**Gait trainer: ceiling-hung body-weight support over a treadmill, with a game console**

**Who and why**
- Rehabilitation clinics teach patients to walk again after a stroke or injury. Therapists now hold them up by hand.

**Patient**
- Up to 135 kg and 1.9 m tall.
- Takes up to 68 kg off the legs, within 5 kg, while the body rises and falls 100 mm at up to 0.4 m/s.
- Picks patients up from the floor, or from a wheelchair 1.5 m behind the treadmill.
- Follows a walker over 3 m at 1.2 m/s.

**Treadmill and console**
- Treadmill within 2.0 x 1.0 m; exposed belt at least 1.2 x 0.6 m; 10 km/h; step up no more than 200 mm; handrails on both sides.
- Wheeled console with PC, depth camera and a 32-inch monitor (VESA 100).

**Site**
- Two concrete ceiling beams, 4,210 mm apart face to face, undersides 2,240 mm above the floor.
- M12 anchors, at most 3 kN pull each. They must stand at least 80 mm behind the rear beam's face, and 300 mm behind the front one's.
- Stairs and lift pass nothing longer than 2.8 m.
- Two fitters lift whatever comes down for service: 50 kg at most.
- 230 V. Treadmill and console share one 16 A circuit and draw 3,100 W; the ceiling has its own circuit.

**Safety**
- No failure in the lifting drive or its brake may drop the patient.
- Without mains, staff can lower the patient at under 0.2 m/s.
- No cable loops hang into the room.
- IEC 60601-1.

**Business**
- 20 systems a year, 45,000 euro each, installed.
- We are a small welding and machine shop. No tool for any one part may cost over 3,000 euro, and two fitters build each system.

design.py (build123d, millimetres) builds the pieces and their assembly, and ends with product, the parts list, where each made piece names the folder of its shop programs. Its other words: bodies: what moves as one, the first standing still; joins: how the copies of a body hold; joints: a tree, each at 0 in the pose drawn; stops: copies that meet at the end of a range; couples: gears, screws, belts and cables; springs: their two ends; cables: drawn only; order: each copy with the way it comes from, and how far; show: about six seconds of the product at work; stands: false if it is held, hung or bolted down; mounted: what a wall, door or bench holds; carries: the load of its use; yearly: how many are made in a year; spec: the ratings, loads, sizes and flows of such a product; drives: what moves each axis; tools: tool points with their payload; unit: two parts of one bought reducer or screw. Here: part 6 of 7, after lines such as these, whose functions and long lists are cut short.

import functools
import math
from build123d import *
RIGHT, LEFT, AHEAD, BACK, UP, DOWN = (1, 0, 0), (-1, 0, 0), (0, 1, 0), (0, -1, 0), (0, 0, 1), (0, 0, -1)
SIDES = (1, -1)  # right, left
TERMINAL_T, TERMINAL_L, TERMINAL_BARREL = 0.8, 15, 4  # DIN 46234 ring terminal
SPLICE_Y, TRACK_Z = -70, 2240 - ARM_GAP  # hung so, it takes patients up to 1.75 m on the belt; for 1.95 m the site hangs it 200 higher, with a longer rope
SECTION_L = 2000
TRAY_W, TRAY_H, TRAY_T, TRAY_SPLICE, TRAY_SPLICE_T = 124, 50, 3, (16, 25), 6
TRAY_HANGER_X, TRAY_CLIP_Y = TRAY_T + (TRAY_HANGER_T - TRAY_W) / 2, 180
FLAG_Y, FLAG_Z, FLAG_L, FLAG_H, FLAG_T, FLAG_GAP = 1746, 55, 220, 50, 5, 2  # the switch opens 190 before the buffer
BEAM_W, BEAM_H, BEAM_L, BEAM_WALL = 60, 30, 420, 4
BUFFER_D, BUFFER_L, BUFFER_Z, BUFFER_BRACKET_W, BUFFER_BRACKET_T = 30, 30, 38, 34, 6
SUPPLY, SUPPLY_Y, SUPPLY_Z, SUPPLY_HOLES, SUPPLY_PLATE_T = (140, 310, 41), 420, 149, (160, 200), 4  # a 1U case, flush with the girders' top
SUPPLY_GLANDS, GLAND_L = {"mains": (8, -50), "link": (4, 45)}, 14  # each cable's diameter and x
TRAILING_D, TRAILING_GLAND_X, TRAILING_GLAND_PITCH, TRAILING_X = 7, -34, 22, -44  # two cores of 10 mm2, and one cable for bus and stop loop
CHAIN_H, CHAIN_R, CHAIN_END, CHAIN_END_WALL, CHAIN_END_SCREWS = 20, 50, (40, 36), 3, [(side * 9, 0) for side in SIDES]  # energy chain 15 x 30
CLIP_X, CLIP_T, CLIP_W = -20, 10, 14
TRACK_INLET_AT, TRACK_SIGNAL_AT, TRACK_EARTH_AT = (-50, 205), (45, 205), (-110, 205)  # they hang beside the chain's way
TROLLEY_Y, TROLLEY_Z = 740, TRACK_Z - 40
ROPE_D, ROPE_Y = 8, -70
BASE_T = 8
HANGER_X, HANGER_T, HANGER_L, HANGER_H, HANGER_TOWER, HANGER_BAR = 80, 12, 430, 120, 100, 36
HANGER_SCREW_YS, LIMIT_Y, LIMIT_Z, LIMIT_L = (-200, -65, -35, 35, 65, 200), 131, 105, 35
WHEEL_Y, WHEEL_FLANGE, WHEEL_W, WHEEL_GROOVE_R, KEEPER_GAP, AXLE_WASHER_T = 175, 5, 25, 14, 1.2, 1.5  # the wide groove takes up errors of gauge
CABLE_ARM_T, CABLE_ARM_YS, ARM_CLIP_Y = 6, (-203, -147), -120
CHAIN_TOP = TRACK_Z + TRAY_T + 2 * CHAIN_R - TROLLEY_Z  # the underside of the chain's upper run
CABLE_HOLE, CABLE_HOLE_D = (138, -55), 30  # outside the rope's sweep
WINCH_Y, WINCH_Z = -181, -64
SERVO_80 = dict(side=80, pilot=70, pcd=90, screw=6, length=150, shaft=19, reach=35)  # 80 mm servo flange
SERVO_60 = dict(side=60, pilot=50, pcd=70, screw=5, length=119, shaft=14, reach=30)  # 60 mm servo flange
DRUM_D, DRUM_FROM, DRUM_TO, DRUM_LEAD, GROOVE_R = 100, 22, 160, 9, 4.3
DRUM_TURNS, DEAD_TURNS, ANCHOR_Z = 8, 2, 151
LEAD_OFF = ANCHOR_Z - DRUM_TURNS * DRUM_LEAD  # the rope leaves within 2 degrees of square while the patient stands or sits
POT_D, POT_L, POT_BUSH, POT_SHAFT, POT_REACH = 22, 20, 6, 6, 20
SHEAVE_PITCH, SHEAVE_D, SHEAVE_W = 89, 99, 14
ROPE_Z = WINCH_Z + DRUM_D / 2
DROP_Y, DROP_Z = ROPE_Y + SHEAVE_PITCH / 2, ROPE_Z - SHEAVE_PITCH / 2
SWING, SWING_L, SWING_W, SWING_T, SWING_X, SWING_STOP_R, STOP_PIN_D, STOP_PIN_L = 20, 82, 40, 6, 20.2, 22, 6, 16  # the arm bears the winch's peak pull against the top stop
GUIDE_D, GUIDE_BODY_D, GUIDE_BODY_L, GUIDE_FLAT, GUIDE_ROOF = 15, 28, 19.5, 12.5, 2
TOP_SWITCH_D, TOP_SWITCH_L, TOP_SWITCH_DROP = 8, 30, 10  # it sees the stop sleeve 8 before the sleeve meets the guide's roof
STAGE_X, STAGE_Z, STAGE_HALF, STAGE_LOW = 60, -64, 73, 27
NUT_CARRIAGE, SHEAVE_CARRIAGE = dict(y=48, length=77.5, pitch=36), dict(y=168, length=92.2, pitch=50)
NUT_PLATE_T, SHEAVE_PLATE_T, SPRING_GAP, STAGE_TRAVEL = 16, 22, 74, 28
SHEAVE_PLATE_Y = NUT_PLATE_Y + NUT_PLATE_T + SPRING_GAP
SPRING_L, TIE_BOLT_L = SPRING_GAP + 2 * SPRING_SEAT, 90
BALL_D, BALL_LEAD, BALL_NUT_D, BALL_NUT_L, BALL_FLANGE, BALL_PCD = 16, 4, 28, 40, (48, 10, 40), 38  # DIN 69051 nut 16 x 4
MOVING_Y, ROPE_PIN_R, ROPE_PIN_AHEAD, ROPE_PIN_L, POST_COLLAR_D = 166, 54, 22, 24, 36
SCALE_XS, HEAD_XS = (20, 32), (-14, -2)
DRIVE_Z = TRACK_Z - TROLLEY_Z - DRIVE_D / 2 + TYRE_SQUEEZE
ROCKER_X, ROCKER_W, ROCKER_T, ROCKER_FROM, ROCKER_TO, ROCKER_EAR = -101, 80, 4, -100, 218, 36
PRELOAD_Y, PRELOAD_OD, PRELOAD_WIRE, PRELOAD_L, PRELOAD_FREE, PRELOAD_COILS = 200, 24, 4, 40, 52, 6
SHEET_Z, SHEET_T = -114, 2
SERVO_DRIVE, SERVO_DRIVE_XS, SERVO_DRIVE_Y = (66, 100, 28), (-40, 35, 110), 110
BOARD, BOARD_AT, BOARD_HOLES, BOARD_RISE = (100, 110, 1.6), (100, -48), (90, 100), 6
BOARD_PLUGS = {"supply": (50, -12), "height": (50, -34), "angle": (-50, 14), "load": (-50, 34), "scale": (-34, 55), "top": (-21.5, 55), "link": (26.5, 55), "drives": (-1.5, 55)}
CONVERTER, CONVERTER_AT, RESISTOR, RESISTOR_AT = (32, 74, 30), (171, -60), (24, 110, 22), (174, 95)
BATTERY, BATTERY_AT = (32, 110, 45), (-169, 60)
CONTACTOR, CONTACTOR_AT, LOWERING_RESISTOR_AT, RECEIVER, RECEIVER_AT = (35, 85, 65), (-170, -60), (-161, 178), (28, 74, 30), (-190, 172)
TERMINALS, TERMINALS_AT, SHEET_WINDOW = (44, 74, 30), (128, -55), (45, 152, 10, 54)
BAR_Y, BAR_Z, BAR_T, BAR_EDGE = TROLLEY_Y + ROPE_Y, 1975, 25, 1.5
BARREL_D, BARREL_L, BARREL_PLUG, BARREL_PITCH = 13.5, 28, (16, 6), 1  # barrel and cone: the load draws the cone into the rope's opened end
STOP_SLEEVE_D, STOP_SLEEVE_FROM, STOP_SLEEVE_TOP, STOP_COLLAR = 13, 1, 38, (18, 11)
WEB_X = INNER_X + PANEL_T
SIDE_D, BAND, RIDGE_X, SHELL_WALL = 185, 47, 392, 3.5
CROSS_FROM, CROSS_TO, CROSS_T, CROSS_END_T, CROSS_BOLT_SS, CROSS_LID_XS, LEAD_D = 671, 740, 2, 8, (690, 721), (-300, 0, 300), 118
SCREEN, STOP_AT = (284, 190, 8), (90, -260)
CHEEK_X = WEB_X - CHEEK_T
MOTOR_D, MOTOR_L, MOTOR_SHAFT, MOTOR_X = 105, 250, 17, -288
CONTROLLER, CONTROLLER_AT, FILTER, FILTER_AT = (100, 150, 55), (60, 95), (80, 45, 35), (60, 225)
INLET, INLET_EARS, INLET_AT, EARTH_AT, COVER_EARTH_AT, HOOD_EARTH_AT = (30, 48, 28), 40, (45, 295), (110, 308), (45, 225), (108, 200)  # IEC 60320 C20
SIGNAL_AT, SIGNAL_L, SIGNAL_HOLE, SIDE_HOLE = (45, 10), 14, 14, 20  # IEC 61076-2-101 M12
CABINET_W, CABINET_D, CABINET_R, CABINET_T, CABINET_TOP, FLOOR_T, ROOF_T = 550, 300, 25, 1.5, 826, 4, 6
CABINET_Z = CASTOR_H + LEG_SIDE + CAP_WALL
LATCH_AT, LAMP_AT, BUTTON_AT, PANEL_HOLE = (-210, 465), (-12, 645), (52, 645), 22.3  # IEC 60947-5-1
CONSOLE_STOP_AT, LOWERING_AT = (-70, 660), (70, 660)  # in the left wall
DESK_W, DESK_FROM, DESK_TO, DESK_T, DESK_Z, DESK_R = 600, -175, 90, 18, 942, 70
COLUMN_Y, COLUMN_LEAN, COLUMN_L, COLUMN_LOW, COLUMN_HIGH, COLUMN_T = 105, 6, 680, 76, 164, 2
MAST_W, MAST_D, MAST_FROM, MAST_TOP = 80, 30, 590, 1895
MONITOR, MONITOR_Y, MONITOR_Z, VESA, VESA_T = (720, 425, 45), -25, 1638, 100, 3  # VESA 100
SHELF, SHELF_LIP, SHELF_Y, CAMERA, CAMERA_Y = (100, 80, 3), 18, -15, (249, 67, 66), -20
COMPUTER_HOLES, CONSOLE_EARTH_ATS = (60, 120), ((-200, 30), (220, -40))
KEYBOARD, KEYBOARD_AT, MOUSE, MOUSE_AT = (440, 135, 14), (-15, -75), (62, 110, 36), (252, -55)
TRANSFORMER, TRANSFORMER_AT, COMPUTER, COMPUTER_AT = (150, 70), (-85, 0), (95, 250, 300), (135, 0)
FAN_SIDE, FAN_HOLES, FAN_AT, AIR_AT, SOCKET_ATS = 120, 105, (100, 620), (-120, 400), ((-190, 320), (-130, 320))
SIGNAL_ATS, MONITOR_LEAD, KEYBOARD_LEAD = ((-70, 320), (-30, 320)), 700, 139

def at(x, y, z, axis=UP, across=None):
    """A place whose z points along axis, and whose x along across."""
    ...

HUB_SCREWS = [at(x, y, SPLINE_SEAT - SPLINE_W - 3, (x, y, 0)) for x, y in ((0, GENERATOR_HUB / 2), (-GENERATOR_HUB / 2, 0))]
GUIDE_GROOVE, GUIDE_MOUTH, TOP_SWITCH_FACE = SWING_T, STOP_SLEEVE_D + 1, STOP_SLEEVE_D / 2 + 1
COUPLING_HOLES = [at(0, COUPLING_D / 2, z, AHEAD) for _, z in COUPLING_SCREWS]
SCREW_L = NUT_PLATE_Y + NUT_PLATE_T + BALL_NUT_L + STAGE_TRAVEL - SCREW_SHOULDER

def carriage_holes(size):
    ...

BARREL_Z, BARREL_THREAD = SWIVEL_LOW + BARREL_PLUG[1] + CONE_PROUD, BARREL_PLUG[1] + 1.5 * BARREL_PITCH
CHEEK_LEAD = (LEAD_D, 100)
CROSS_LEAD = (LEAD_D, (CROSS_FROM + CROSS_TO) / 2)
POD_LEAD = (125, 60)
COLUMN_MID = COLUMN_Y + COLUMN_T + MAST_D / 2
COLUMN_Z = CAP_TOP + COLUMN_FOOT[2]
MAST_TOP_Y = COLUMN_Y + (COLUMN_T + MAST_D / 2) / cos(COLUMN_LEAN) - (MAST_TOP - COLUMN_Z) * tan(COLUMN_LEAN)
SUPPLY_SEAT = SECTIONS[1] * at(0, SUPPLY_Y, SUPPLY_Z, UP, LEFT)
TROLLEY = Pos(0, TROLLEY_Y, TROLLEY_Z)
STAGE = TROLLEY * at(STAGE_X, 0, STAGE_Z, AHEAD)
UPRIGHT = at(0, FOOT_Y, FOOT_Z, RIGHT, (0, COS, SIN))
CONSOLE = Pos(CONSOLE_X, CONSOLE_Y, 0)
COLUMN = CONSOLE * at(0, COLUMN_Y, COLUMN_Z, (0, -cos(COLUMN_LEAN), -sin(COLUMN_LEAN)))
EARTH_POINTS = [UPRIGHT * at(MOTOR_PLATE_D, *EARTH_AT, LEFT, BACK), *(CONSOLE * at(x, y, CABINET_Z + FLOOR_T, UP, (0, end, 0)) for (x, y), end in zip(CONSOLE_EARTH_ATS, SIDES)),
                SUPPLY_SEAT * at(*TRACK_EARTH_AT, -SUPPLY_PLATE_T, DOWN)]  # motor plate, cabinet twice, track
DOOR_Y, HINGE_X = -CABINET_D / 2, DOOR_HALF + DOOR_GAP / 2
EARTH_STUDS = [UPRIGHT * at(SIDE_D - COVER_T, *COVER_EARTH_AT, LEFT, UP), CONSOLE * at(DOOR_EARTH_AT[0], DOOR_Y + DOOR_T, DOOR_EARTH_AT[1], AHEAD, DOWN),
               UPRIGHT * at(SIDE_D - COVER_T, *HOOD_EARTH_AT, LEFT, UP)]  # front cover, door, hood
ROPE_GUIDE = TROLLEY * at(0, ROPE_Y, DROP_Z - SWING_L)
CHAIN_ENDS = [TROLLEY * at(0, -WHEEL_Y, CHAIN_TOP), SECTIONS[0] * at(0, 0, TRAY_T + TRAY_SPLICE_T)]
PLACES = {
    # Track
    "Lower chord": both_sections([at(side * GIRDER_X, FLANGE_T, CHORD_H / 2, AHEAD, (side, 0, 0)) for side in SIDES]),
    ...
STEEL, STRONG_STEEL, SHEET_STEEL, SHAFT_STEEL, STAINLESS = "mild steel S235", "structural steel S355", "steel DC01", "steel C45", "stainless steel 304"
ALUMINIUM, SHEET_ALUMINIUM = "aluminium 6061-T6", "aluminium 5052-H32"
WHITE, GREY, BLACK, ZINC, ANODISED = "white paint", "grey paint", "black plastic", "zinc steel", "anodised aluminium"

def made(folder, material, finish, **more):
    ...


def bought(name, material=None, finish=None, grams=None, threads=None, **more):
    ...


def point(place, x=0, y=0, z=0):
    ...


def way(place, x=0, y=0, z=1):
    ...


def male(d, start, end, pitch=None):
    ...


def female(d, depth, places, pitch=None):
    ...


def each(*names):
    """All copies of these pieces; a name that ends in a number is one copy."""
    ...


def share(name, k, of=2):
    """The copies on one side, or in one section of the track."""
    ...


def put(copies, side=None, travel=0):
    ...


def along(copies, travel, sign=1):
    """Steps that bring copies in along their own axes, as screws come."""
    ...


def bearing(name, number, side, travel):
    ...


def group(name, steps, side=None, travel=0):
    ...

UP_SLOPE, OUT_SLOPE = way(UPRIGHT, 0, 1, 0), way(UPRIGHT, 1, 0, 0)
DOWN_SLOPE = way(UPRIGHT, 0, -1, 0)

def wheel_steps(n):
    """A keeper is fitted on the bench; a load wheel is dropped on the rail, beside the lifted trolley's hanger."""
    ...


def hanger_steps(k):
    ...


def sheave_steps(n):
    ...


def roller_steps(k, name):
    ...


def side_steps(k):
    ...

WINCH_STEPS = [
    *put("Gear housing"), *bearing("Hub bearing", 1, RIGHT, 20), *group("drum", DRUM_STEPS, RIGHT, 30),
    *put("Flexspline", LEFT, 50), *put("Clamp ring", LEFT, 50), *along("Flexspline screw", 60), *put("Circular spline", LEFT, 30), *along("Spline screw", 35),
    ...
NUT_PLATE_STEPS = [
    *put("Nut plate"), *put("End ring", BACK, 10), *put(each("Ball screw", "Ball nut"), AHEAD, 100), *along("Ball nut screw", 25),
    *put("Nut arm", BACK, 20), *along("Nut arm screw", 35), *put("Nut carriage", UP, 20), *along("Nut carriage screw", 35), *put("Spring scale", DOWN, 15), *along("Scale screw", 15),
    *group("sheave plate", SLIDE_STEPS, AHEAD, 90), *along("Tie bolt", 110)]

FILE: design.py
STAGE_STEPS = [
    *put("Rear block"), *bearing("Fixed bearing", 1, AHEAD, 25), *bearing("Fixed bearing", 2, AHEAD, 25), *put("Bearing cover", AHEAD, 10), *along("Bearing cover screw", 15),
    *group("nut plate", NUT_PLATE_STEPS, AHEAD, 70),
    *put("Screw lock nut", BACK, 60), *put("Coupling", BACK, 50), *put(each("Stage motor", "Stage motor shaft"), BACK, 40), *along("Stage motor screw", 25), *along("Coupling screw", 35),
    *put("Stop washer", AHEAD, 45), *along("Stop washer screw", 55)]
FORK_STEPS = [
    *put("Fork cheek-1"), *put(share("Stop pin", 0), RIGHT, 20), *along("Arm bush-1", 12), *put("Sheave spacer-1", LEFT, 10), *group("drop sheave", sheave_steps(2), LEFT, 20), *put("Sheave spacer-2", LEFT, 10),
    *put("Fork cheek-2", LEFT, 20), *put(share("Stop pin", 1), LEFT, 20), *along("Arm bush-2", 12), *put("Load pin", LEFT, 45), *along("Load pin screw", 20), *put("Circlip-2", RIGHT, 5),
    *group("angle arm", put("Angle arm") + put("Rope guide", DOWN, 15) + put("Circlip-3", UP, 8) + put("Top switch", LEFT, 10) + along("Top switch nut", 30), DOWN, 70),
    *along("Arm pivot", 20), *along("Angle magnet", 10)]
DRIVE_STEPS = [
    *put("Rocker"), *put("Rocker tube", DOWN, 20), *put(each("Travel motor", "Travel motor shaft"), UP, 60), *along("Travel motor screw", 45), *put(each("Drive wheel", "Drive tyre"), RIGHT, 30),
    *put("Drive wheel washer", RIGHT, 15), *along("Drive wheel screw", 20), *put("Pivot block", UP, 40), *put("Rocker pin", LEFT, 95), *along("Rocker pin screw", 15)]
ELECTRONICS_STEPS = [
    *put("Electronics tray"), *put("Board standoff", DOWN, 10), *put("Servo drive", DOWN, 20), *put("Terminal box", UP, 20), *along("Servo drive screw", 12), *put("Controller board", DOWN, 20), *along("Board screw", 10)]
TROLLEY_STEPS = [
    *put("Base plate"), *along("Base plate bush", 12), *group("right hanger", hanger_steps(0), UP, 20), *group("left hanger", hanger_steps(1), UP, 20), *along("Hanger screw", 25),
    *put("Rope guard", DOWN, 20), *along("Rope guard screw", 20),
    *group("winch", WINCH_STEPS, DOWN, 50), *along(each("Locating pin")[:4], 20), *along("Winch screw", 22),
    *put("Stage rail", DOWN, 20), *along("Stage rail screw", 25), *group("stage", STAGE_STEPS, AHEAD, 380), *along(each("Locating pin")[4:], 20), *along("Block screw", 28),
    *put("Sensor bracket", DOWN, 150), *along("Sensor bracket screw", 15), *group("fork", FORK_STEPS, DOWN, 150), *along("Fork screw", 22),
    *put("Angle sensor", LEFT, 25), *group("travel drive", DRIVE_STEPS, DOWN, 180), *along("Pivot block screw", 22),
    *put("Preload nut", AHEAD, 60), *put("Rocker spring", DOWN, 50), *put("Spring washer", DOWN, 20), *along("Preload screw", 125),
    *put(each("Converter", "Braking resistor", "Battery", "Brake contactor", "Lowering resistor", "Receiver"), DOWN, 150), *along("Unit screw", 20),
    *put("Housing bracket", DOWN, 150), *along("Housing bracket screw", 15), *put("Tray post", DOWN, 150), *along("Tray post screw", 20),
    *group("electronics", ELECTRONICS_STEPS, DOWN, 50), *along("Electronics tray screw", 15)]
CABLE_ARM_STEPS = [*put("Cable arm"), *along("Chain end-1", 20), *along(share("Chain end screw", 0), 25), *along("Cable clip-1", 20), *along("Cable clip screw-1", 30), *along("Cable clip nut-1", 12)]
HANGING_STEPS = [  # the trolley is lifted into the hung track, and comes down the same way
    *group("trolley", TROLLEY_STEPS, DOWN, 150), *[step for n in range(1, 5) for step in wheel_steps(n)], *put("Limit switch", RIGHT, 30), *along("Switch nut", 20),
    *along("Cable arm spacer", 20), *group("cable arm", CABLE_ARM_STEPS, UP, 20), *along("Cable arm screw", 30)]
HARNESS_STEPS = [{"put": [copy], "in_place": "tied"} for copy in each("Riser strap", "Chest pad", "Torso belt", "Belt tongue")]  # sewn on the bench
HARNESS_STEPS += [*put("Buckle", AHEAD, 20), {"put": each("Waist strap"), "in_place": "threaded"}]
HARNESS_STEPS += [step for n in (1, 2) for step in group(f"leg {n}", put(f"Leg buckle-{n}") + [{"put": [f"Leg tab-{n}"], "in_place": "threaded"}], AHEAD, 20)]
HARNESS_STEPS += [{"put": [copy], "in_place": "threaded"} for copy in each("Leg strap", "Leg pad", "Leg liner")]
BAR_STEPS = [*put("Spreader bar"), *put(each("Thrust housing washer", "Thrust shaft washer"), DOWN, 40), *put("Swivel pin", DOWN, 90), *along("Keeper screw", 30), *put("Stop sleeve", UP, 15),
             {"put": each("Rope tail"), "in_place": "opened"}, *put("Rope cone", DOWN, 40), *along("Barrel plug", 12), *HARNESS_STEPS]
CROSS_PANEL_STEPS = [
    *put("Cross panel"), *put("Cross panel end", DOWN_SLOPE, 80), *along(["Lead bush-2", "Short bush-1"], 10),
    *group("screen", put("Screen pod") + along("Touch screen", 20), UP_SLOPE, 20), *along("Pod screw", 20),
    *along("Stop button-1", 50), *along("Ring nut-1", 50), *group("lid", put("Cross panel lid") + along("Lid nut", 10), DOWN_SLOPE, 30), *along("Lid screw", 10)]
FRONT_COVER_STEPS = [
    *put("Front cover"), *along("Earth stud-1", 12, -1), *along("Earth terminal-5", 12), *along("Earth nut-1", 12), *along("Mains inlet-1", 35), *along(each("Inlet screw")[:2], 10),
    *along(each("Inlet nut")[:2], 35), *along("Signal socket-1", 20), *along("Socket nut-1", 20)]
HOOD_STEPS = [*put("Hood"), *along("Earth stud-3", 12, -1), *along("Earth terminal-7", 12), *along("Earth nut-3", 12)]
TREADMILL_STEPS = [
    *put(each("Right frame side", "Left frame side")), *put("Cross tube", UP, 200), *put("Belt guide", UP, 20), *put("Cushion tab", UP, 80), *put("End cap", BACK, 20), *put("Weld nut", UP, 20),
    *put("Cheek", UP, 200), *put("Motor plate", OUT_SLOPE, 80), *along(["Signal bush-1", "Lead bush-1"], 10),
    *along("Earth terminal-1", 10), *along("Earth screw-1", 10), *along("Foot nut", 15), *put("Foot", DOWN, 45), *along("Cushion", 60),
    *group("deck", put("Deck") + put("Deck face-1", UP, 10) + put("Deck face-2", DOWN, 10), UP, 50), *along("Deck screw", 35),
    *group("rear roller", roller_steps(0, "Rear"), UP, 80), *put("Rear shaft", RIGHT, 880), *along("Adjuster", 95),
    *group("front roller", roller_steps(1, "Front"), DOWN, 200), *along("Shaft screw", 35),
    {"put": each("Running belt"), "in_place": "opened"},  # it is endless, and goes round deck and rollers before they are screwed down
    *group("belt motor", put(each("Belt motor", "Belt motor shaft")) + put("Flywheel", LEFT, 75) + along("Flywheel screw", 15), UP_SLOPE, 180),
    *along("Belt motor washer", 10), *along("Belt motor bolt", 20),
    {"put": each("Ribbed belt"), "in_place": "opened"},  # endless too: it goes over the roller before its shaft is screwed in
    *put(each("Motor controller", "Mains filter"), UP_SLOPE, 180), *along("Bay screw", 15), *along("Standoff", 15),
    *group("right side", side_steps(0), RIGHT, 150), *group("left side", side_steps(1), LEFT, 150), *along("Core bolt", 55), *along("Core pin", 55),
    *group("cross panel", CROSS_PANEL_STEPS, OUT_SLOPE, 250), *along("Cross panel bolt", 55), *put("Right shell", RIGHT, 80), *put("Left shell", LEFT, 80),
    *put("Right corner", RIGHT, 80), *put("Left corner", LEFT, 80), *along("Corner screw", 22),
    *group("front cover", FRONT_COVER_STEPS, AHEAD, 250),
    *put("Rear cover", BACK, 200), *put("Right skirt", RIGHT, 120), *put("Left skirt", LEFT, 120), *along("Skirt screw", 10), *put("Footboard", UP, 20), *along("Footboard screw", 15),
    *put("Floor pan", DOWN, 20), *along("Floor pan screw", 10), *group("hood", HOOD_STEPS, UP_SLOPE, 300), *along("Cover screw", 15)]
CABINET_STEPS = [*put("Cabinet"), *put("Cabinet floor", DOWN, 20), *put("Cabinet roof", UP, 20), *put("Hinge pin leaf", BACK, 20), *along("Console bush-1", 10),
                 {"put": each("Door stop"), "path": [[0, 10, 0], [40, 0, 0], [0, -40, 0]]}]
DOOR_STEPS = [*put("Door"), *put("Hinge socket leaf", BACK, 20), *along(each("Latch", "Lamp", "Power button"), 45), *along(each("Ring nut")[1:4], 45),
              *along("Earth stud-2", 12, -1), *along("Earth terminal-6", 12), *along("Earth nut-2", 12)]
COLUMN_STEPS = [*put("Column foot"), *put("Column", UP, 20), *put("Mast", AHEAD, 60), *put("Column back", way(COLUMN, z=-1), 20), *put("Monitor arm", BACK, 20), *put("Monitor plate", BACK, 20), *put("Camera shelf", UP, 20)]
CONSOLE_STEPS = [
    *put("Console leg"), *put("Console tie", UP, 50), *put(each("Castor nut")[0::2], AHEAD, 60), *put(each("Castor nut")[1::2], BACK, 60),
    *[step for pair in zip(each("Castor fork"), each("Castor wheel")) for step in put(list(pair), DOWN, 25)], *along("Leg plug", 20), *along("Tie sleeve", 40),
    *put("Plinth", UP, 20), *group("cabinet", CABINET_STEPS, UP, 120),
    *[{"put": copies, "path": [[0, 0, 170], [0, -320, 0]]} for copies in (each("Earth terminal")[1:3], each("Earth screw")[1:3], each("Floor bolt"))], *along("Floor nut", 15),
    {"put": each("Transformer", "Computer"), "path": [[0, 0, 120], [0, -320, 0]]}, *along("Transformer screw", 25), *along("Computer screw", 15),
    *put("Fan", BACK, 350), *along("Fan screw", 15), *along(["Mains inlet-2", "Mains outlet-1"], 35), *along(each("Inlet screw")[2:6], 10), *put(each("Inlet nut")[2:], BACK, 320),
    *along(each("Signal socket")[1:3], 20), *put(each("Socket nut")[1:3], BACK, 320),
    *along(["Stop button-2", "Lowering button-1"], 50), {"put": each("Ring nut")[4:], "path": [[90, 0, 0], [0, -260, 0]]},
    *group("door", DOOR_STEPS)[:1], {"put": ["@door"], "turn": {"at": point(PLACES["Hinge pin leaf"][0]), "axis": list(UP), "angle": 90}, "path": [[0, 0, 18], [0, -60, 0]]},
    {"put": each("Latch cam"), "path": [[0, 20, 0], [40, 0, 0], [0, 0, 305], [0, -100, 0]]},  # screwed on while the door stands open
    *put("Cabinet cap", UP, 120),
    *put("Pedestal", UP, 20), *along("Pedestal screw", 15), *put("Desk", UP, 20), *along("Desk screw", 20), *group("column", COLUMN_STEPS, AHEAD, 250), *along("Column screw", 20),
    *along("Keyboard bush", 6), *along("Console bush-2", 10), *put("Monitor", BACK, 30), *along("Monitor screw", 15), *put("Depth camera", UP, 20), *along("Camera screw", 15), *put(each("Keyboard", "Mouse", "Handset"), UP, 40)]

FRONT_END = SPLICE_Y + SECTION_L - BEAM_W - BUFFER_L - HANGER_L / 2 - TROLLEY_Y
REAR_END = SPLICE_Y - SECTION_L + BEAM_W + BUFFER_L + HANGER_L / 2 - TROLLEY_Y
ROPE_PER_DEGREE, ROPE_OUT = math.pi * DRUM_D / 360, (DRUM_TURNS - DEAD_TURNS) * math.pi * DRUM_D
ROPE_IN = TROLLEY_Z + DROP_Z - SWING_L - GUIDE_ROOF - BAR_Z - STOP_SLEEVE_TOP
SPRING_STROKE = SPRING_GAP - BALL_NUT_L


def run(d, finish, *stations):
    """A cable through stations: (body, frame, point, direction)."""
    return {"d": d, "finish": finish, "through": [[body, point(frame, *spot), way(frame, *heading)] for body, frame, spot, heading in stations]}


R = SHEAVE_PITCH / 2
ROPE = run(ROPE_D, "white fabric",
           ("trolley", TROLLEY, (LEAD_OFF, WINCH_Y, ROPE_Z), Vector(2 * R - LEAD_OFF, MOVING_Y - WINCH_Y, 0).normalized()), ("sheave plate", TROLLEY, (2 * R, MOVING_Y, ROPE_Z), AHEAD), ("sheave plate", TROLLEY, (R, MOVING_Y + R, ROPE_Z), LEFT),
           ("sheave plate", TROLLEY, (0, MOVING_Y, ROPE_Z), BACK), ("trolley", TROLLEY, (0, DROP_Y, ROPE_Z), BACK), ("trolley", TROLLEY, (0, ROPE_Y, DROP_Z), DOWN),
           ("angle arm", ROPE_GUIDE, (0, 0, 0), DOWN), ("rope end", at(0, BAR_Y, BAR_Z), (0, 0, STOP_SLEEVE_TOP), DOWN),
           ("rope end", at(0, BAR_Y, BAR_Z), (0, 0, BARREL_Z + BARREL_L + 3), DOWN))


def lead(d, frame, *stations, body="frame", finish="black rubber"):
    """A cable on one body: its stations are x, y, z and a direction."""
    return run(d, finish, *((body, frame, station[:3], station[3]) for station in stations))


def trolley_lead(d, *stations):
    return lead(d, TROLLEY, *stations, body="trolley")


def joined_up(*parts):
    return {**parts[0], "through": [station for part in parts for station in part["through"]]}


SUPPLY_END, GLAND_Z, TRAY_FLOOR, LOOP_Y = SPLICE_Y - SUPPLY_Y - SUPPLY[1] / 2, SUPPLY[2] / 2, TRACK_Z + TRAY_T + TRAILING_D / 2, 480
HOLE_X, HOLE_Y = CABLE_HOLE
BOX_TOP, PLUG_Z, PAD_Z, OVER_TRAY = SHEET_Z + TERMINALS[2], SHEET_Z - 16, SHEET_Z - 14, SHEET_Z + 8
BOX_LEFT, BOX_RIGHT, BOX_REAR, BOX_FRONT = (TERMINALS_AT[k] + side * TERMINALS[k] / 2 for k in (0, 1) for side in (-1, 1))
DRIVE_REAR, DRIVE_FRONT = SERVO_DRIVE_Y - SERVO_DRIVE[1] / 2, SERVO_DRIVE_Y + SERVO_DRIVE[1] / 2
MOTOR_FLANK, RECEIVER_REAR = WINCH_Y + SERVO_80["side"] / 2, RECEIVER_AT[1] - RECEIVER[1] / 2
CONTACTOR_LEFT, CONTACTOR_REAR = (CONTACTOR_AT[k] - CONTACTOR[k] / 2 for k in (0, 1))
PLUGS = {name: (BOARD_AT[0] + x, BOARD_AT[1] + y, PAD_Z) for name, (x, y) in BOARD_PLUGS.items()}


def in_the_chain(d, x):
    """From the chain's end in the tray round its loop to its end on the trolley."""
    top, reach = CHAIN_TOP + CHAIN_H / 2, CHAIN_END[1] / 2
    loop = [(LOOP_Y, top - 2 * CHAIN_R, AHEAD), (LOOP_Y + CHAIN_R, top - CHAIN_R, UP), (LOOP_Y, top, BACK), (reach - WHEEL_Y, top, BACK)]
    return joined_up(lead(d, CHAIN_ENDS[1], (x, reach, CHAIN_H / 2, AHEAD)), trolley_lead(d, *((x, *station) for station in loop)))


def under_the_rail(y, x, end_y):
    """Between hanger and rail, through the base plate's bush to the terminal box."""
    return [(HANGER_X, y, 88, DOWN), (95, y, 52, (1, 0, -1)), (x - 12, end_y, 28, (1, 0, -1)), (x, end_y, 0, DOWN), (x, end_y, BOX_TOP, DOWN)]


def trailing_cable(k):
    d, x, gland, high = TRAILING_D, k * TRAILING_D, TRAILING_GLAND_X + k * TRAILING_GLAND_PITCH, TRACK_Z + SUPPLY_Z + GLAND_Z
    start, turn, r, top = SUPPLY_END - GLAND_L, (high - TRAY_FLOOR) / 2, HANGER_X / 2, CHAIN_TOP + CHAIN_H / 2
    in_the_tray = lead(d, Location(), (gland, SUPPLY_END, high, BACK), (gland, start, high, BACK), (TRAILING_X + x, start - turn, high - turn, DOWN), (TRAILING_X + x, start, TRAY_FLOOR, AHEAD),
                       *((CLIP_X + x, SPLICE_Y - TRAY_CLIP_Y + end * CLIP_W, TRAY_FLOOR, AHEAD) for end in (-1, 1)), (x, SPLICE_Y - 45, TRAY_FLOOR + 12.5, AHEAD))
    on_the_trolley = trolley_lead(d, (x, -WHEEL_Y - 20, top, BACK), (r, x - WHEEL_Y - 20 - r, top, RIGHT), (HANGER_X - x, -WHEEL_Y - 20, top, AHEAD), (HANGER_X - x, CABLE_ARM_YS[1], top - 1, AHEAD),
                                  *((HANGER_X - x, ARM_CLIP_Y + end * CLIP_W / 2, CHAIN_TOP + d / 2, AHEAD) for end in (-1, 1)), *under_the_rail(HOLE_Y + x, HOLE_X - 3, HOLE_Y + x))
    return joined_up(in_the_tray, in_the_chain(d, x), on_the_trolley)


CHAIN = {**in_the_chain(CHAIN_H, 0), "finish": BLACK}  # the energy chain is drawn round, without its links
TRAILING_CABLES = [trailing_cable(k) for k in (-1, 0, 1)]
SUPPLY_EDGE = TRACK_INLET_AT[1] + INLET[1] / 2 + 12
TRACK_LEADS = [  # from the inlet and the link's socket round the plate's edge to the supply's terminals
    lead(d, SUPPLY_SEAT, (x, y, z, AHEAD), (x, SUPPLY_EDGE, -20, AHEAD), (x, SUPPLY_EDGE + 25, 5, UP), (x, SUPPLY_EDGE, GLAND_Z, BACK), (x, SUPPLY[1] / 2, GLAND_Z, BACK))
    for (d, x), (y, z) in ((SUPPLY_GLANDS["mains"], (SUPPLY_EDGE - 12, -20)), (SUPPLY_GLANDS["link"], (TRACK_SIGNAL_AT[1] + 6, -12)))]
TROLLEY_LEADS = [
    trolley_lead(10, (BOX_LEFT, -34, OVER_TRAY, LEFT), (35, -22, OVER_TRAY - 2, (-1, 0.5, -0.1)), (-22, 38, PLUG_Z, (-0.3, 1, 0)), (-25, DRIVE_REAR, PLUG_Z, AHEAD)),  # 48 V to the winch's drive, 4 mm2
    trolley_lead(7, (112, BOX_FRONT, OVER_TRAY, AHEAD), (90, 22, -112, (-1, 0.6, -0.6)), (56, DRIVE_REAR, PLUG_Z, AHEAD)),  # to the travel's, 1.5 mm2
    trolley_lead(7, (138, BOX_FRONT, -98, AHEAD), (138, DRIVE_REAR, PLUG_Z, AHEAD)),  # to the stage's, 1.5 mm2
    trolley_lead(12, (-60, DRIVE_REAR, PLUG_Z, BACK), (-104, 0, -124, (-0.9, -1, 0.15)), (-143, -65, -104, (-0.15, -1, 0.5)), (-144, MOTOR_FLANK, WINCH_Z - 12, BACK)),  # winch motor
    trolley_lead(9, (18, DRIVE_REAR, -138, BACK), (-12, 20, -136, (-1, -0.3, 0.3)), (-42, 12, -95, UP), (-42, 12, -64, UP), (-71, 12, DRIVE_Z, LEFT)),  # travel motor
    trolley_lead(9, (100, DRIVE_REAR, PLUG_Z, BACK), (103, 20, -108, (0.2, -1, 1.2)), (116, -8, -72, (0.1, -1, 0.5)), (STAGE_X + SERVO_60["side"] / 2, -45, STAGE_Z, LEFT)),  # stage motor
    trolley_lead(5, (143, 140, PAD_Z, RIGHT), (166, 140, PAD_Z, RIGHT), (184, 140, -110, UP), (RESISTOR_AT[0], 140, -RESISTOR[2], UP)),  # braking resistor
    trolley_lead(4, (BOX_RIGHT, -45, -100, RIGHT), (168, -45, -82, UP), (168, -45, -CONVERTER[2], UP)),  # 48 V to the converter
    trolley_lead(4, (176, -60, -CONVERTER[2], DOWN), (184, -60, -108, DOWN), (164, -60, PAD_Z, LEFT), (*PLUGS["supply"], LEFT)),  # 24 V to the board
    trolley_lead(4, (180, -35, -CONVERTER[2], DOWN), (183, 10, -95, AHEAD), (183, 55, -112, (0, 1, -1)), (143, 80, PAD_Z, LEFT)),  # 24 V to the drives
    trolley_lead(4, (126, BOX_FRONT, -104, AHEAD), (126, 18, -104, AHEAD), (126, 31, -116, DOWN), (126, 18, PAD_Z, BACK), (*PLUGS["link"], BACK)),  # bus, both stop channels and limit switches
    trolley_lead(4, (*PLUGS["drives"], AHEAD), (120, DRIVE_REAR, PLUG_Z, AHEAD)),  # bus, limits, both torque releases and the contactor's feed to the drives
    *[trolley_lead(6, (x - 18, DRIVE_FRONT, PLUG_Z, AHEAD), (x - 37.5, DRIVE_FRONT + 19.5, PLUG_Z, LEFT), (x - 57, DRIVE_FRONT, PLUG_Z, BACK)) for x in SERVO_DRIVE_XS[1:]],  # 24 V and all these from drive to drive
    trolley_lead(4, (-73, 100, PLUG_Z, LEFT), (BATTERY_AT[0], 100, -BATTERY[2], UP)),  # 24 V to the battery's charger
    trolley_lead(4, (-73, 80, PLUG_Z, LEFT), (-150, 35, -116, (-1, -1, 0.5)), (-180, -30, -CONTACTOR[2], UP)),  # on to the contactor's coil
    trolley_lead(4, (-181, BATTERY_AT[1] + BATTERY[1] / 2, -22, AHEAD), (-183, RECEIVER_REAR, -22, AHEAD)),  # battery to the receiver
    trolley_lead(4, (-192, RECEIVER_REAR, -24, BACK), (-203, -25, -36, BACK), (CONTACTOR_LEFT, -42, -36, RIGHT)),  # lowering: on to the contactor's mirror contact
    trolley_lead(7, (-162, CONTACTOR_REAR, -52, BACK), (-162, MOTOR_FLANK, -54, BACK)),  # contactor to the winch motor's phases and brake
    trolley_lead(6, (-161, -30, -CONTACTOR[2], DOWN), (-161, -5, -90, AHEAD), (-161, 100, -62, AHEAD), (LOWERING_RESISTOR_AT[0], 140, -RESISTOR[2], UP)),  # and to the lowering resistor, 1.5 mm2
    trolley_lead(4, (-197, 160, -RECEIVER[2], DOWN), (-197, 135, -55, BACK), (-197, -70, -70, BACK), (-135, -116, OVER_TRAY, RIGHT), (98, -116, OVER_TRAY, RIGHT),
                 (118, BOX_REAR, OVER_TRAY, AHEAD)),  # the receiver's stop contacts, and the console's lowering button
    trolley_lead(3, (-33, DROP_Y, DROP_Z, LEFT), (-48, DROP_Y, -75, DOWN), (-15, -6, -136, RIGHT), (*PLUGS["load"], RIGHT)),  # load pin
    trolley_lead(3, (-49, ROPE_Y, DROP_Z - POT_D / 2, DOWN), (-49, -40, -125, AHEAD), (-28, -13, -126, RIGHT), (26, -16, -124, RIGHT), (*PLUGS["angle"], RIGHT)),  # angle sensor, clear of the arm's swing
    trolley_lead(3, (194, WINCH_Y + POT_D / 2, WINCH_Z, AHEAD), (184, -82, -108, DOWN), (164, -82, PAD_Z, LEFT), (*PLUGS["height"], LEFT)),  # height sensor

    joined_up(lead(3, ROPE_GUIDE, (-TOP_SWITCH_FACE - TOP_SWITCH_L, 0, -TOP_SWITCH_DROP, LEFT), body="angle arm"),
              trolley_lead(3, (-75, -20, -150, AHEAD), (-30, 28, -152, RIGHT), (62, 28, -142, RIGHT), (*PLUGS["top"], BACK))),  # top switch
    *[trolley_lead(3, (TRAY_W / 2 + FLAG_T + FLAG_GAP + LIMIT_L, end * LIMIT_Y, LIMIT_Z, RIGHT), (116, end * (LIMIT_Y - 12), LIMIT_Z, (0, -end, 0)), (95, HOLE_Y + end * 34, LIMIT_Z + 3, (-1, -end, 0)),
                   *under_the_rail(HOLE_Y + end * 15, HOLE_X + 6, HOLE_Y + end * 6)) for end in SIDES],  # limit switches
    joined_up(lead(3, STAGE, (HEAD_XS[0] - 6, STAGE_LOW + 8, SHEAVE_PLATE_Y + SHEAVE_PLATE_T / 2, LEFT), body="sheave plate"),
              trolley_lead(3, (-8, 150, -108, BACK), (56, 62, -108, BACK), (*PLUGS["scale"], BACK))),  # read head
]
BAY_X, SIDE_X = CONTROLLER_AT[1] + CONTROLLER[1] / 2, WEB_X + 21


def up_the_side(d, offset):
    """From the motor controller through the cheek and the right upright into the cross panel."""
    low, high = CHEEK_LEAD[1], CROSS_LEAD[1]
    return [(102 + offset, low, BAY_X, UP), (102 + offset, low, 270, UP), (d, low, CHEEK_X - 8, UP), (d, low, WEB_X, UP), (d, low + 21, SIDE_X, AHEAD), (d, high - 21, SIDE_X, AHEAD), (d, high, WEB_X, DOWN), (d, high, 330, DOWN)]


TREADMILL_LEADS = [
    lead(6, UPRIGHT, (SIDE_D - INLET[2], *INLET_AT, LEFT), (130, INLET_AT[0], 268, DOWN), (130, INLET_AT[0], FILTER_AT[1] + FILTER[1] / 2, DOWN)),  # inlet to filter
    lead(6, UPRIGHT, (130, FILTER_AT[0], FILTER_AT[1] - FILTER[1] / 2, DOWN), (130, FILTER_AT[0], BAY_X, DOWN)),
    lead(6, UPRIGHT, (122, 66, BAY_X - CONTROLLER[1], DOWN), (122, 66, MOTOR_X + MOTOR_L, DOWN)),  # belt motor
    lead(3, UPRIGHT, (102, 85, BAY_X - CONTROLLER[1], DOWN), (90, 74, MOTOR_X + MOTOR_L + 18, DOWN)),  # speed sensor
    lead(4, UPRIGHT, (SIDE_D - SIGNAL_L, *SIGNAL_AT, LEFT), (140, *SIGNAL_AT, LEFT), (118, SIGNAL_AT[0], BAY_X - CONTROLLER[1], UP)),  # bus and stop loop
    lead(5, UPRIGHT, *up_the_side(LEAD_D + 4, 4), (POD_LEAD[0], CROSS_LEAD[1], POD_LEAD[1] + 30, DOWN), (POD_LEAD[0], CROSS_TO - 4, POD_LEAD[1], AHEAD), (POD_LEAD[0], CROSS_TO + 23.7, POD_LEAD[1], AHEAD)),  # touch screen
    lead(5, UPRIGHT, *up_the_side(LEAD_D - 4, -4), (STOP_AT[0], CROSS_LEAD[1], STOP_AT[1] + 11, DOWN)),  # stop button
]
PC_TOP, PC_LEFT, COIL_TOP, SOCKET_Z = CABINET_Z + FLOOR_T + COMPUTER[2], COMPUTER_AT[0] - COMPUTER[0] / 2, CABINET_Z + FLOOR_T + TRANSFORMER[1], SOCKET_ATS[0][1]
SOCKET_BACK, COLUMN_IN = CABINET_D / 2 - INLET[2], -COLUMN_T - MAST_D / 2


def up_the_column(d, start, x, y, *stations):
    """From the cabinet through its roof into the column."""
    return joined_up(lead(d, CONSOLE, start, (x, COLUMN_MID + y, CABINET_TOP - 40, UP), (x, COLUMN_MID + y, COLUMN_Z, UP)), lead(d, COLUMN, *stations))


def to_monitor(d, start, x):
    inside = up_the_column(d, start, x, -3, (x, MONITOR_LEAD - 18, COLUMN_IN - 3, AHEAD), (x, MONITOR_LEAD, -COLUMN_T, UP))
    return joined_up(inside, lead(d, CONSOLE, (x, MONITOR_Y, COLUMN_Z + MONITOR_LEAD - 8, BACK)))


CONSOLE_LEADS = [
    lead(6, CONSOLE, (SOCKET_ATS[0][0], SOCKET_BACK, SOCKET_Z, BACK), (-125, 25, COIL_TOP, DOWN)),  # inlet to transformer
    lead(6, CONSOLE, *((x, SOCKET_BACK, z + 14, heading) for (x, z), heading in zip(SOCKET_ATS, (BACK, AHEAD)))),  # inlet to outlet
    lead(6, CONSOLE, (-40, -20, COIL_TOP, UP), (PC_LEFT, -20, 360, RIGHT)),  # transformer to computer
    *[lead(4, CONSOLE, (x, CABINET_D / 2 - SIGNAL_L, z, BACK), (PC_LEFT, 50 + 30 * k, z, RIGHT)) for k, (x, z) in enumerate(SIGNAL_ATS)],  # bus
    *[lead(4, CONSOLE, (x, CABINET_D / 2 - SIGNAL_L, z + 3, BACK), (x - 20, 70, 450, UP), (45 - CABINET_W / 2, CONSOLE_STOP_AT[0] + 10 * k - 5, CONSOLE_STOP_AT[1], LEFT))
      for k, (x, z) in enumerate(SIGNAL_ATS)],  # the stop loop runs from the treadmill's socket through the button to the track's
    lead(4, CONSOLE, (SIGNAL_ATS[1][0] + 3, CABINET_D / 2 - SIGNAL_L, SOCKET_Z, BACK), (-35, 90, 470, UP), (45 - CABINET_W / 2, *LOWERING_AT, LEFT)),  # lowering button to the track's socket
    lead(3, CONSOLE, (FAN_AT[0], 136, FAN_AT[1] - FAN_SIDE / 2, DOWN), (160, 100, PC_TOP, DOWN)),
    *[lead(3, CONSOLE, (x, DOOR_Y + 40, z, AHEAD), (120 + x / 3, -20, PC_TOP, DOWN)) for x, z in (LAMP_AT, BUTTON_AT)],
    to_monitor(5, (-85, -30, COIL_TOP, UP), -4), to_monitor(5, (100, 60, PC_TOP, UP), 4),  # its supply and its video
    joined_up(up_the_column(4, (115, 75, PC_TOP, UP), 3, 3, (9, MONITOR_LEAD - 14, COLUMN_IN + 2, AHEAD), (9, MONITOR_LEAD + 2, -COLUMN_T, UP), (MAST_W / 2 + 4, MONITOR_LEAD + 60, 12, AHEAD)),
              lead(4, CONSOLE * Pos(MAST_W / 2, MAST_TOP_Y, MAST_TOP), (6, -5, -60, UP), (12, 22, -12, (0, 1, 1)), (12, 36, 16, UP), (12, SHELF_Y + CAMERA_Y + CAMERA[1] / 2, 48, BACK))),  # beside the mast to the camera
    joined_up(up_the_column(3, (100, 85, PC_TOP, UP), -3, 5, (-12, KEYBOARD_LEAD - 22, COLUMN_IN, AHEAD), (0, KEYBOARD_LEAD, 0, UP)),
              lead(3, CONSOLE, (KEYBOARD_AT[0], KEYBOARD_AT[1] + KEYBOARD[1] / 2, DESK_Z + DESK_T + 7, BACK))),
]


def across_the_floor(d, start, x, socket_x, proud):
    """From a socket in the treadmill's nose under the console to its back."""
    return joined_up(lead(d, UPRIGHT, (SIDE_D + proud, *start, RIGHT)), lead(d, Location(), (x, 1850, 300, DOWN), (x - 30, 1930, d / 2, AHEAD)),
                     lead(d, CONSOLE, (socket_x, -150, d / 2, AHEAD), (socket_x, 190, d / 2, AHEAD), (socket_x, 270, 90, UP), (socket_x, 250, 250, UP), (socket_x, CABINET_D / 2 + proud, SOCKET_Z, BACK)))


def earth_wire(place, frame, *stations):
    """An earth wire that ends in a ring terminal on its own screw or stud."""
    return joined_up(lead(2.5, frame, *stations, finish="#9acd32 plastic"), lead(2.5, place, (TERMINAL_L, 0, TERMINAL_BARREL / 2, LEFT)))


EARTH_WIRES = [
    earth_wire(EARTH_POINTS[0], UPRIGHT, (SIDE_D - INLET[2], INLET_AT[0] + 5, EARTH_AT[1], LEFT), (138, 66, EARTH_AT[1], AHEAD)),
    earth_wire(EARTH_STUDS[0], UPRIGHT, (SIDE_D - 15, INLET_AT[0], INLET_AT[1] - INLET[1] / 2, DOWN)),
    earth_wire(EARTH_STUDS[2], UPRIGHT, (SIDE_D - 18, INLET_AT[0] + INLET[0] / 2, INLET_AT[1] - 10, AHEAD), (170, 100, 265, (0, 1, -1))),  # the hood's
    earth_wire(EARTH_POINTS[1], CONSOLE, (CONSOLE_EARTH_ATS[0][0], SOCKET_BACK, SOCKET_Z - 14, BACK), (CONSOLE_EARTH_ATS[0][0], 75, 240, DOWN)),
    earth_wire(EARTH_STUDS[1], EARTH_POINTS[2], (TERMINAL_L, 0, TERMINAL_BARREL / 2, RIGHT), (45, 0, 40, UP)),  # the door's strap
    earth_wire(EARTH_POINTS[3], SUPPLY_SEAT, (TRACK_INLET_AT[0] - INLET[0] / 2, TRACK_EARTH_AT[1], -18, LEFT)),
]
LEADS = [*EARTH_WIRES, *TRACK_LEADS, CHAIN, *TRAILING_CABLES, *TROLLEY_LEADS, *TREADMILL_LEADS, *CONSOLE_LEADS, across_the_floor(9, INLET_AT, 180, SOCKET_ATS[1][0], -14), across_the_floor(6, SIGNAL_AT, SIGNAL_AT[1], SIGNAL_ATS[0][0], 0)]

product = {
    "name": "Body-weight support gait trainer",
    "yearly": 20,
    "pieces": {
        "Lower chord": made("lower_chord", STEEL, WHITE),
        "Upper chord": made("upper_chord", STEEL, WHITE),
        "Diagonal": made("diagonal", STEEL, WHITE),
        "Girder post": made("girder_post", STEEL, WHITE),
        "Tie": made("tie", STEEL, WHITE),
        "Splice flange": made("splice_flange", STEEL, WHITE),
        "Splice lug": made("splice_lug", STEEL, WHITE),
        "Tray hanger": made("tray_hanger", STEEL, WHITE),
        "Tray": made("tray", STEEL, WHITE),
        "Limit flag": made("limit_flag", STEEL, WHITE),
        "End beam": made("end_beam", STRONG_STEEL, WHITE),
        "Wall arm": made("wall_arm", STRONG_STEEL, WHITE),
        "Rear arm": made("rear_arm", STRONG_STEEL, WHITE),
        "Wall post": made("wall_post", STRONG_STEEL, WHITE),
        "End flange": made("end_flange", STRONG_STEEL, WHITE),
        "Post tie": made("post_tie", STEEL, WHITE),
        "Supply plate": made("supply_plate", STEEL, WHITE),
        "Rail": bought("supported round rail 25, hardened shaft on an aluminium foot, 2000 long, one end bored 8 for a joining pin", "steel", "grey steel", 10400),
        "Rail bolt": bought("ISO4762 M6x55", finish="blackened steel"),
        "Rail sleeve": bought("steel spacer sleeve 10 x 6.6 x 38", "steel", "zinc steel", 13),
        "Rail nut": bought("ISO7040 M6"),
        "Tray hanger screw": bought("ISO4762 M6x16"),
        "Beam sleeve": bought("steel spacer sleeve 16 x 11 x 26", "steel", "zinc steel", 22),
        "Buffer bracket": made("buffer_bracket", STEEL, WHITE),
        "Bracket bolt": bought("ISO4762 M10x50", finish="blackened steel"),
        "Bracket nut": bought("ISO7040 M10"),
        "Buffer": bought("rubber stop buffer 30 x 30 with M8 stud", "rubber", "black rubber", 40, male(8, 0, -18)),
        "Buffer nut": bought("ISO7040 M8"),
        "Splice bolt": bought("ISO4762 M12x45"),
        "Splice nut": bought("ISO7040 M12"),
        "Splice lug bolt": bought("ISO4762 M12x140"),
        "Splice lug nut": bought("ISO7040 M12"),
        "Splice pin": bought("slotted spring pin ISO 8752 10 x 24", "spring steel", "blackened steel", 9),
        "Rail pin": bought("ISO2338 8x30"),
        "Tray splice": made("tray_splice", STEEL, ZINC),
        "Tray screw": bought("ISO7380 M6x10"),
        "Anchor sleeve": bought("steel spacer sleeve 18 x 13.5 x 26", "steel", "zinc steel", 23),
        "Anchor": bought("ROD M12x180", finish="brass"),
        "Anchor washer": bought("spherical washer on its conical seat DIN 6319, for M12", "steel", "brass", 17),
        "Anchor nut": bought("ISO7040 M12", finish="brass"),
        "Beam plug": bought("tube plug 60 x 30", "LDPE", "white plastic", 9),
        "Arm plug": bought("tube plug 60 x 30", "LDPE", "white plastic", 9),
        "Power supply": bought("medical power supply 230 V to 48 V, 2500 W, with earth stud and cable glands", "aluminium", "aluminium", 2900),
        "Supply screw": bought("ISO4762 M4x8"),
        "Base plate": made("base_plate", ALUMINIUM, ANODISED, threads=female(8, BASE_T, [at(ROCKER_X, PRELOAD_Y, BASE_T)])),
        "Hanger": made("hanger", STEEL, ZINC),
        "Hanger screw": bought("ISO10642 M6x20"),
        "Track wheel": made("track_wheel", "acetal (POM)", "white plastic"),
        "Keeper wheel": made("keeper_wheel", "acetal (POM)", "white plastic"),
        "Wheel bearing inner ring": bought("BEARING 6201"),
        "Wheel bearing outer ring": bought("BEARING 6201"),
        "Wheel spacer": made("wheel_spacer", "free-cutting steel 11SMnPb30", ZINC),
        "Axle washer": bought("serrated safety washer 13 x 18 x 1.5", "spring steel", "blackened steel", 1.4),
        "Wheel axle": bought("ISO4762 M12x45", finish="blackened steel"),
        "Limit switch": bought("inductive proximity switch M12 x 1, 24 V, 4 mm, normally closed", "brass", "nickel", 22, male(12, 0, -LIMIT_L, 1)),
        "Switch nut": bought("ISO4035 M12x1"),
        "Cable arm": made("cable_arm", STEEL, ZINC),
        "Cable arm spacer": bought("steel spacer sleeve 12 x 5.5 x 9", "steel", "zinc steel", 6),
        "Cable arm screw": bought("ISO4762 M5x25"),
        "Cable clip": bought("flat cable clamp 21 x 7, nylon", "PA6", "black plastic", 4),
        "Cable clip screw": bought("ISO7380 M5x25"),
        "Cable clip nut": bought("ISO7040 M5"),
        "Chain end": bought("end bracket for an energy chain 15 x 30, R 60, 2140 long", "PA6-GF30", "black plastic", 10),
        "Chain end screw": bought("ISO7380 M4x8"),
        "Base plate bush": bought("nylon cable bush for a 30 mm hole", "PA6", "black plastic", 2),
        "Housing bracket": made("housing_bracket", STEEL, ZINC),
        "Housing bracket screw": bought("ISO4762 M4x12"),
        "Housing": made("housing", "ABS", "white plastic"),
        "Name plate": made("name_plate", SHEET_ALUMINIUM, ANODISED),
        "Housing screw": bought("ISO7380 M4x8", finish="blackened steel"),
        "Gear housing": made("gear_housing", ALUMINIUM, ANODISED),
        "Hub bearing inner ring": bought("sealed ball bearing 6811-2RS, 55 x 72 x 9", "bearing steel", "ground steel", 32),
        "Hub bearing outer ring": bought("sealed ball bearing 6811-2RS, 55 x 72 x 9", "bearing steel", "ground steel", 51),
        "Drum": made("drum", ALUMINIUM, ANODISED),
        "Wound rope": bought("aramid-cored braided rope 8 mm with a polyester cover, 30 kN, with a spliced eye at one end", "rope", "white fabric", 110, flexible=True),
        "Rope clamp screw": bought("ISO4026 M8x20"),
        "Pawl": made("pawl", STRONG_STEEL, ZINC),
        "Pawl pin": made("pawl_pin", SHAFT_STEEL, "blackened steel"),
        "Pawl post": bought("slotted spring pin ISO 8752 2 x 8", "spring steel", "blackened steel", 0.1),
        "Drum post": bought("slotted spring pin ISO 8752 2 x 14", "spring steel", "blackened steel", 0.2),
        "Pawl spring": bought("extension spring 0.3 x 3.5 with eyes, free length 20.5, 0.055 N/mm", "stainless steel", "stainless steel", 0.25),
        "Flexspline": bought("strain wave reducer, cup component set 32, 80 to 1, 118 N m, Oldham hub with bore 19", "alloy steel", "bright steel", 178),
        "Clamp ring": made("clamp_ring", STAINLESS, "stainless steel"),
        "Flexspline screw": bought("ISO4762 M8x25"),
        "Circular spline": bought("strain wave reducer, cup component set 32, 80 to 1, 118 N m, Oldham hub with bore 19", "cast iron", "grey steel", 445),
        "Spline screw": bought("ISO4762 M5x25"),
        "Wave generator": bought("strain wave reducer, cup component set 32, 80 to 1, 118 N m, Oldham hub with bore 19", "bearing steel", "bright steel", 267, female(4, 6, HUB_SCREWS)),
        "Generator screw": bought("ISO4026 M4x6"),
        "Motor flange": made("motor_flange", ALUMINIUM, ANODISED),
        "Motor flange screw": bought("ISO4762 M6x20"),
        "Winch motor": bought("servo motor 48 V 750 W, 2.39 N m, 5000 rpm, 80 flange, with encoder and 24 V spring-applied brake of 3.2 N m", "aluminium", "black paint", 3100),
        "Winch motor shaft": bought("servo motor 48 V 750 W, 2.39 N m, 5000 rpm, 80 flange, with encoder and 24 V spring-applied brake of 3.2 N m", "steel", "bright steel", 130),
        "Winch motor screw": bought("ISO4762 M6x16"),
        "Keeper rod": made("keeper_rod", STAINLESS, "stainless steel"),
        "Keeper roller": made("keeper_roller", "acetal (POM)", "white plastic"),
        "End plate": made("end_plate", ALUMINIUM, ANODISED),
        "Catch ring": made("catch_ring", STRONG_STEEL, ZINC),
        "Catch ring screw": bought("ISO10642 M5x20"),
        "End bearing inner ring": bought("BEARING 6204"),
        "End bearing outer ring": bought("BEARING 6204"),
        "Height sensor": bought("multi-turn potentiometer 10 k, 15 turns, 6 mm shaft", "plastic", "blue plastic", 18, male(10, 0, POT_BUSH, 0.75)),
        "Height sensor shaft": bought("multi-turn potentiometer 10 k, 15 turns, 6 mm shaft", "steel", "bright steel", 7),
        "Winch screw": bought("ISO4762 M6x20"),
        "Locating pin": bought("slotted spring pin ISO 8752 6 x 16", "spring steel", "blackened steel", 2.3),
        "Rope guard": made("rope_guard", "acetal (POM)", "white plastic"),
        "Rope guard screw": bought("ISO4762 M4x16"),
        "Fork cheek": made("fork_cheek", ALUMINIUM, ANODISED),
        "Fork screw": bought("ISO4762 M5x20"),
        "Sheave": made("sheave", ALUMINIUM, ANODISED),
        "Sheave bearing inner ring": bought("BEARING 6202"),
        "Sheave bearing outer ring": bought("BEARING 6202"),
        "Sheave spacer": made("sheave_spacer", STAINLESS, "stainless steel"),
        "Load pin": bought("load-measuring pin 15 mm, strain gauge bridge, 5 kN", "stainless steel", "stainless steel", 100),
        "Load pin screw": bought("ISO4762 M4x8"),
        "Circlip": bought("shaft circlip DIN 471 15 x 1, groove 14.3 x 1.1", "spring steel", "blackened steel", 0.7, flexible=True),
        "Stop pin": bought("slotted spring pin ISO 8752 6 x 16", "spring steel", "blackened steel", 2.3),
        "Arm bush": bought("flanged composite bush 8 x 10 x 9.5, flange 15", "steel, bronze and PTFE", "tin", 2.7),
        "Angle arm": made("angle_arm", STAINLESS, "stainless steel"),
        "Rope guide": made("rope_guide", "brass C360", "brass"),
        "Top switch": bought("inductive proximity switch M8 x 1, flush, 24 V, 2 mm, normally closed", "stainless steel", "stainless steel", 9, male(TOP_SWITCH_D, 0, -TOP_SWITCH_L, 1)),
        "Top switch nut": bought("ISO4035 M8x1"),
        "Arm pivot": bought("ISO2338 8x16"),
        "Angle magnet": bought("MAGNET 6x3"),
        "Sensor bracket": made("sensor_bracket", STEEL, ZINC),
        "Sensor bracket screw": bought("ISO4762 M4x12"),
        "Angle sensor": bought("contactless Hall angle sensor for a diametral magnet, 3.3 V, bush M10", "plastic", "blue plastic", 14, male(10, 0, POT_BUSH, 0.75)),
        "Rear block": made("rear_block", ALUMINIUM, ANODISED),
        "Block screw": bought("ISO4762 M8x25"),
        "Stage rail": bought("profile rail 20, 265 long", "bearing steel", "ground steel", 585),
        "Stage rail screw": bought("ISO4762 M5x16"),
        "Nut carriage": bought("recirculating ball carriage 20, standard, 17.8 kN", "bearing steel", "ground steel", 300, female(5, 8, carriage_holes(NUT_CARRIAGE))),
        "Sheave carriage": bought("recirculating ball carriage 20, long, 21.2 kN, 350 N m", "bearing steel", "ground steel", 390, female(5, 8, carriage_holes(SHEAVE_CARRIAGE))),
        "Fixed bearing inner ring": bought("sealed angular contact ball bearing 7001, 12 x 28 x 8", "bearing steel", "ground steel", 7),
        "Fixed bearing outer ring": bought("sealed angular contact ball bearing 7001, 12 x 28 x 8", "bearing steel", "ground steel", 14),
        "Bearing cover": made("bearing_cover", STEEL, ZINC),
        "Bearing cover screw": bought("ISO10642 M4x12"),
        "Ball screw": bought("ball screw and nut 16 x 4, thread 120 long, 9.5 kN", "bearing steel", "bright steel", 205, male(12, -16, -23, 1) + female(6, 16, [at(0, 0, SCREW_L)])),
        "Screw lock nut": bought("round bearing lock nut M12 x 1 with face holes", "steel", "blackened steel", 10, female(12, 6, [at(0, 0, 6)], 1)),
        "Ball nut": bought("ball screw and nut 16 x 4, thread 120 long, 9.5 kN", "bearing steel", "grey steel", 185),
        "Ball nut screw": bought("ISO4762 M5x20"),
        "Stop washer": bought("thick washer 6.4 x 20 x 3", "steel", "zinc steel", 6.6),
        "Stop washer screw": bought("ISO7380 M6x16"),
        "Nut plate": made("nut_plate", ALUMINIUM, ANODISED),
        "Nut arm": made("nut_arm", ALUMINIUM, ANODISED),
        "Nut arm screw": bought("ISO4762 M6x30"),
        "Nut carriage screw": bought("ISO4762 M5x30"),
        "Sheave plate": made("sheave_plate", ALUMINIUM, ANODISED),
        "Stage spring": made("stage_spring", "spring steel", "blue paint"),
        "Tie bolt": bought("shoulder screw 8 x 90, M6", "steel", "blackened steel", 42, male(6, -TIE_BOLT_L, -TIE_BOLT_L - 11)),
        "Sheave shelf": made("sheave_shelf", STEEL, ZINC),
        "Rope pin": bought("slotted spring pin ISO 8752 6 x 24", "spring steel", "blackened steel", 3.4),
        "Shelf screw": bought("ISO10642 M8x20"),
        "Sheave carriage screw": bought("ISO10642 M5x14"),
        "Sheave post": made("sheave_post", SHAFT_STEEL, "bright steel"),
        "Post washer": bought("large washer ISO 7093 M8", "steel", "zinc steel", 6),
        "Post screw": bought("ISO7380 M8x16"),
        "Spring scale": bought("magnetic scale strip on a carrier, 2 mm poles, 110 long", "aluminium", "black paint", 22),
        "Scale screw": bought("ISO4762 M3x10"),
        "Read head": bought("read head for a magnetic scale, 5 V", "aluminium", "black paint", 14),
        "Read head screw": bought("ISO4762 M3x16"),
        "Coupling": bought("jaw coupling 30 x 34 for set screws, bores 14 with keyway and 10", "aluminium", "aluminium", 50, female(5, 10, COUPLING_HOLES)),
        "Coupling screw": bought("ISO4026 M5x8"),
        "End ring": bought("polyurethane stop ring 30 x 44 x 8", "rubber", "black rubber", 8),
        "Stage motor": bought("servo motor 48 V 400 W, 1.27 N m, up to 4000 rpm, 60 flange, with absolute encoder and reinforced 24 V spring-applied brake of 3.2 N m", "aluminium", "black paint", 1700),
        "Stage motor shaft": bought("servo motor 48 V 400 W, 1.27 N m, up to 4000 rpm, 60 flange, with absolute encoder and reinforced 24 V spring-applied brake of 3.2 N m", "steel", "bright steel", 62),
        "Stage motor screw": bought("ISO4762 M5x20"),
        "Pivot block": made("pivot_block", ALUMINIUM, ANODISED),
        "Pivot block screw": bought("ISO4762 M6x20"),
        "Rocker": made("rocker", STEEL, ZINC),
        "Rocker tube": made("rocker_tube", STEEL, ZINC),
        "Rocker pin": bought("ISO2338 10x90"),
        "Rocker pin screw": bought("ISO4026 M5x8"),
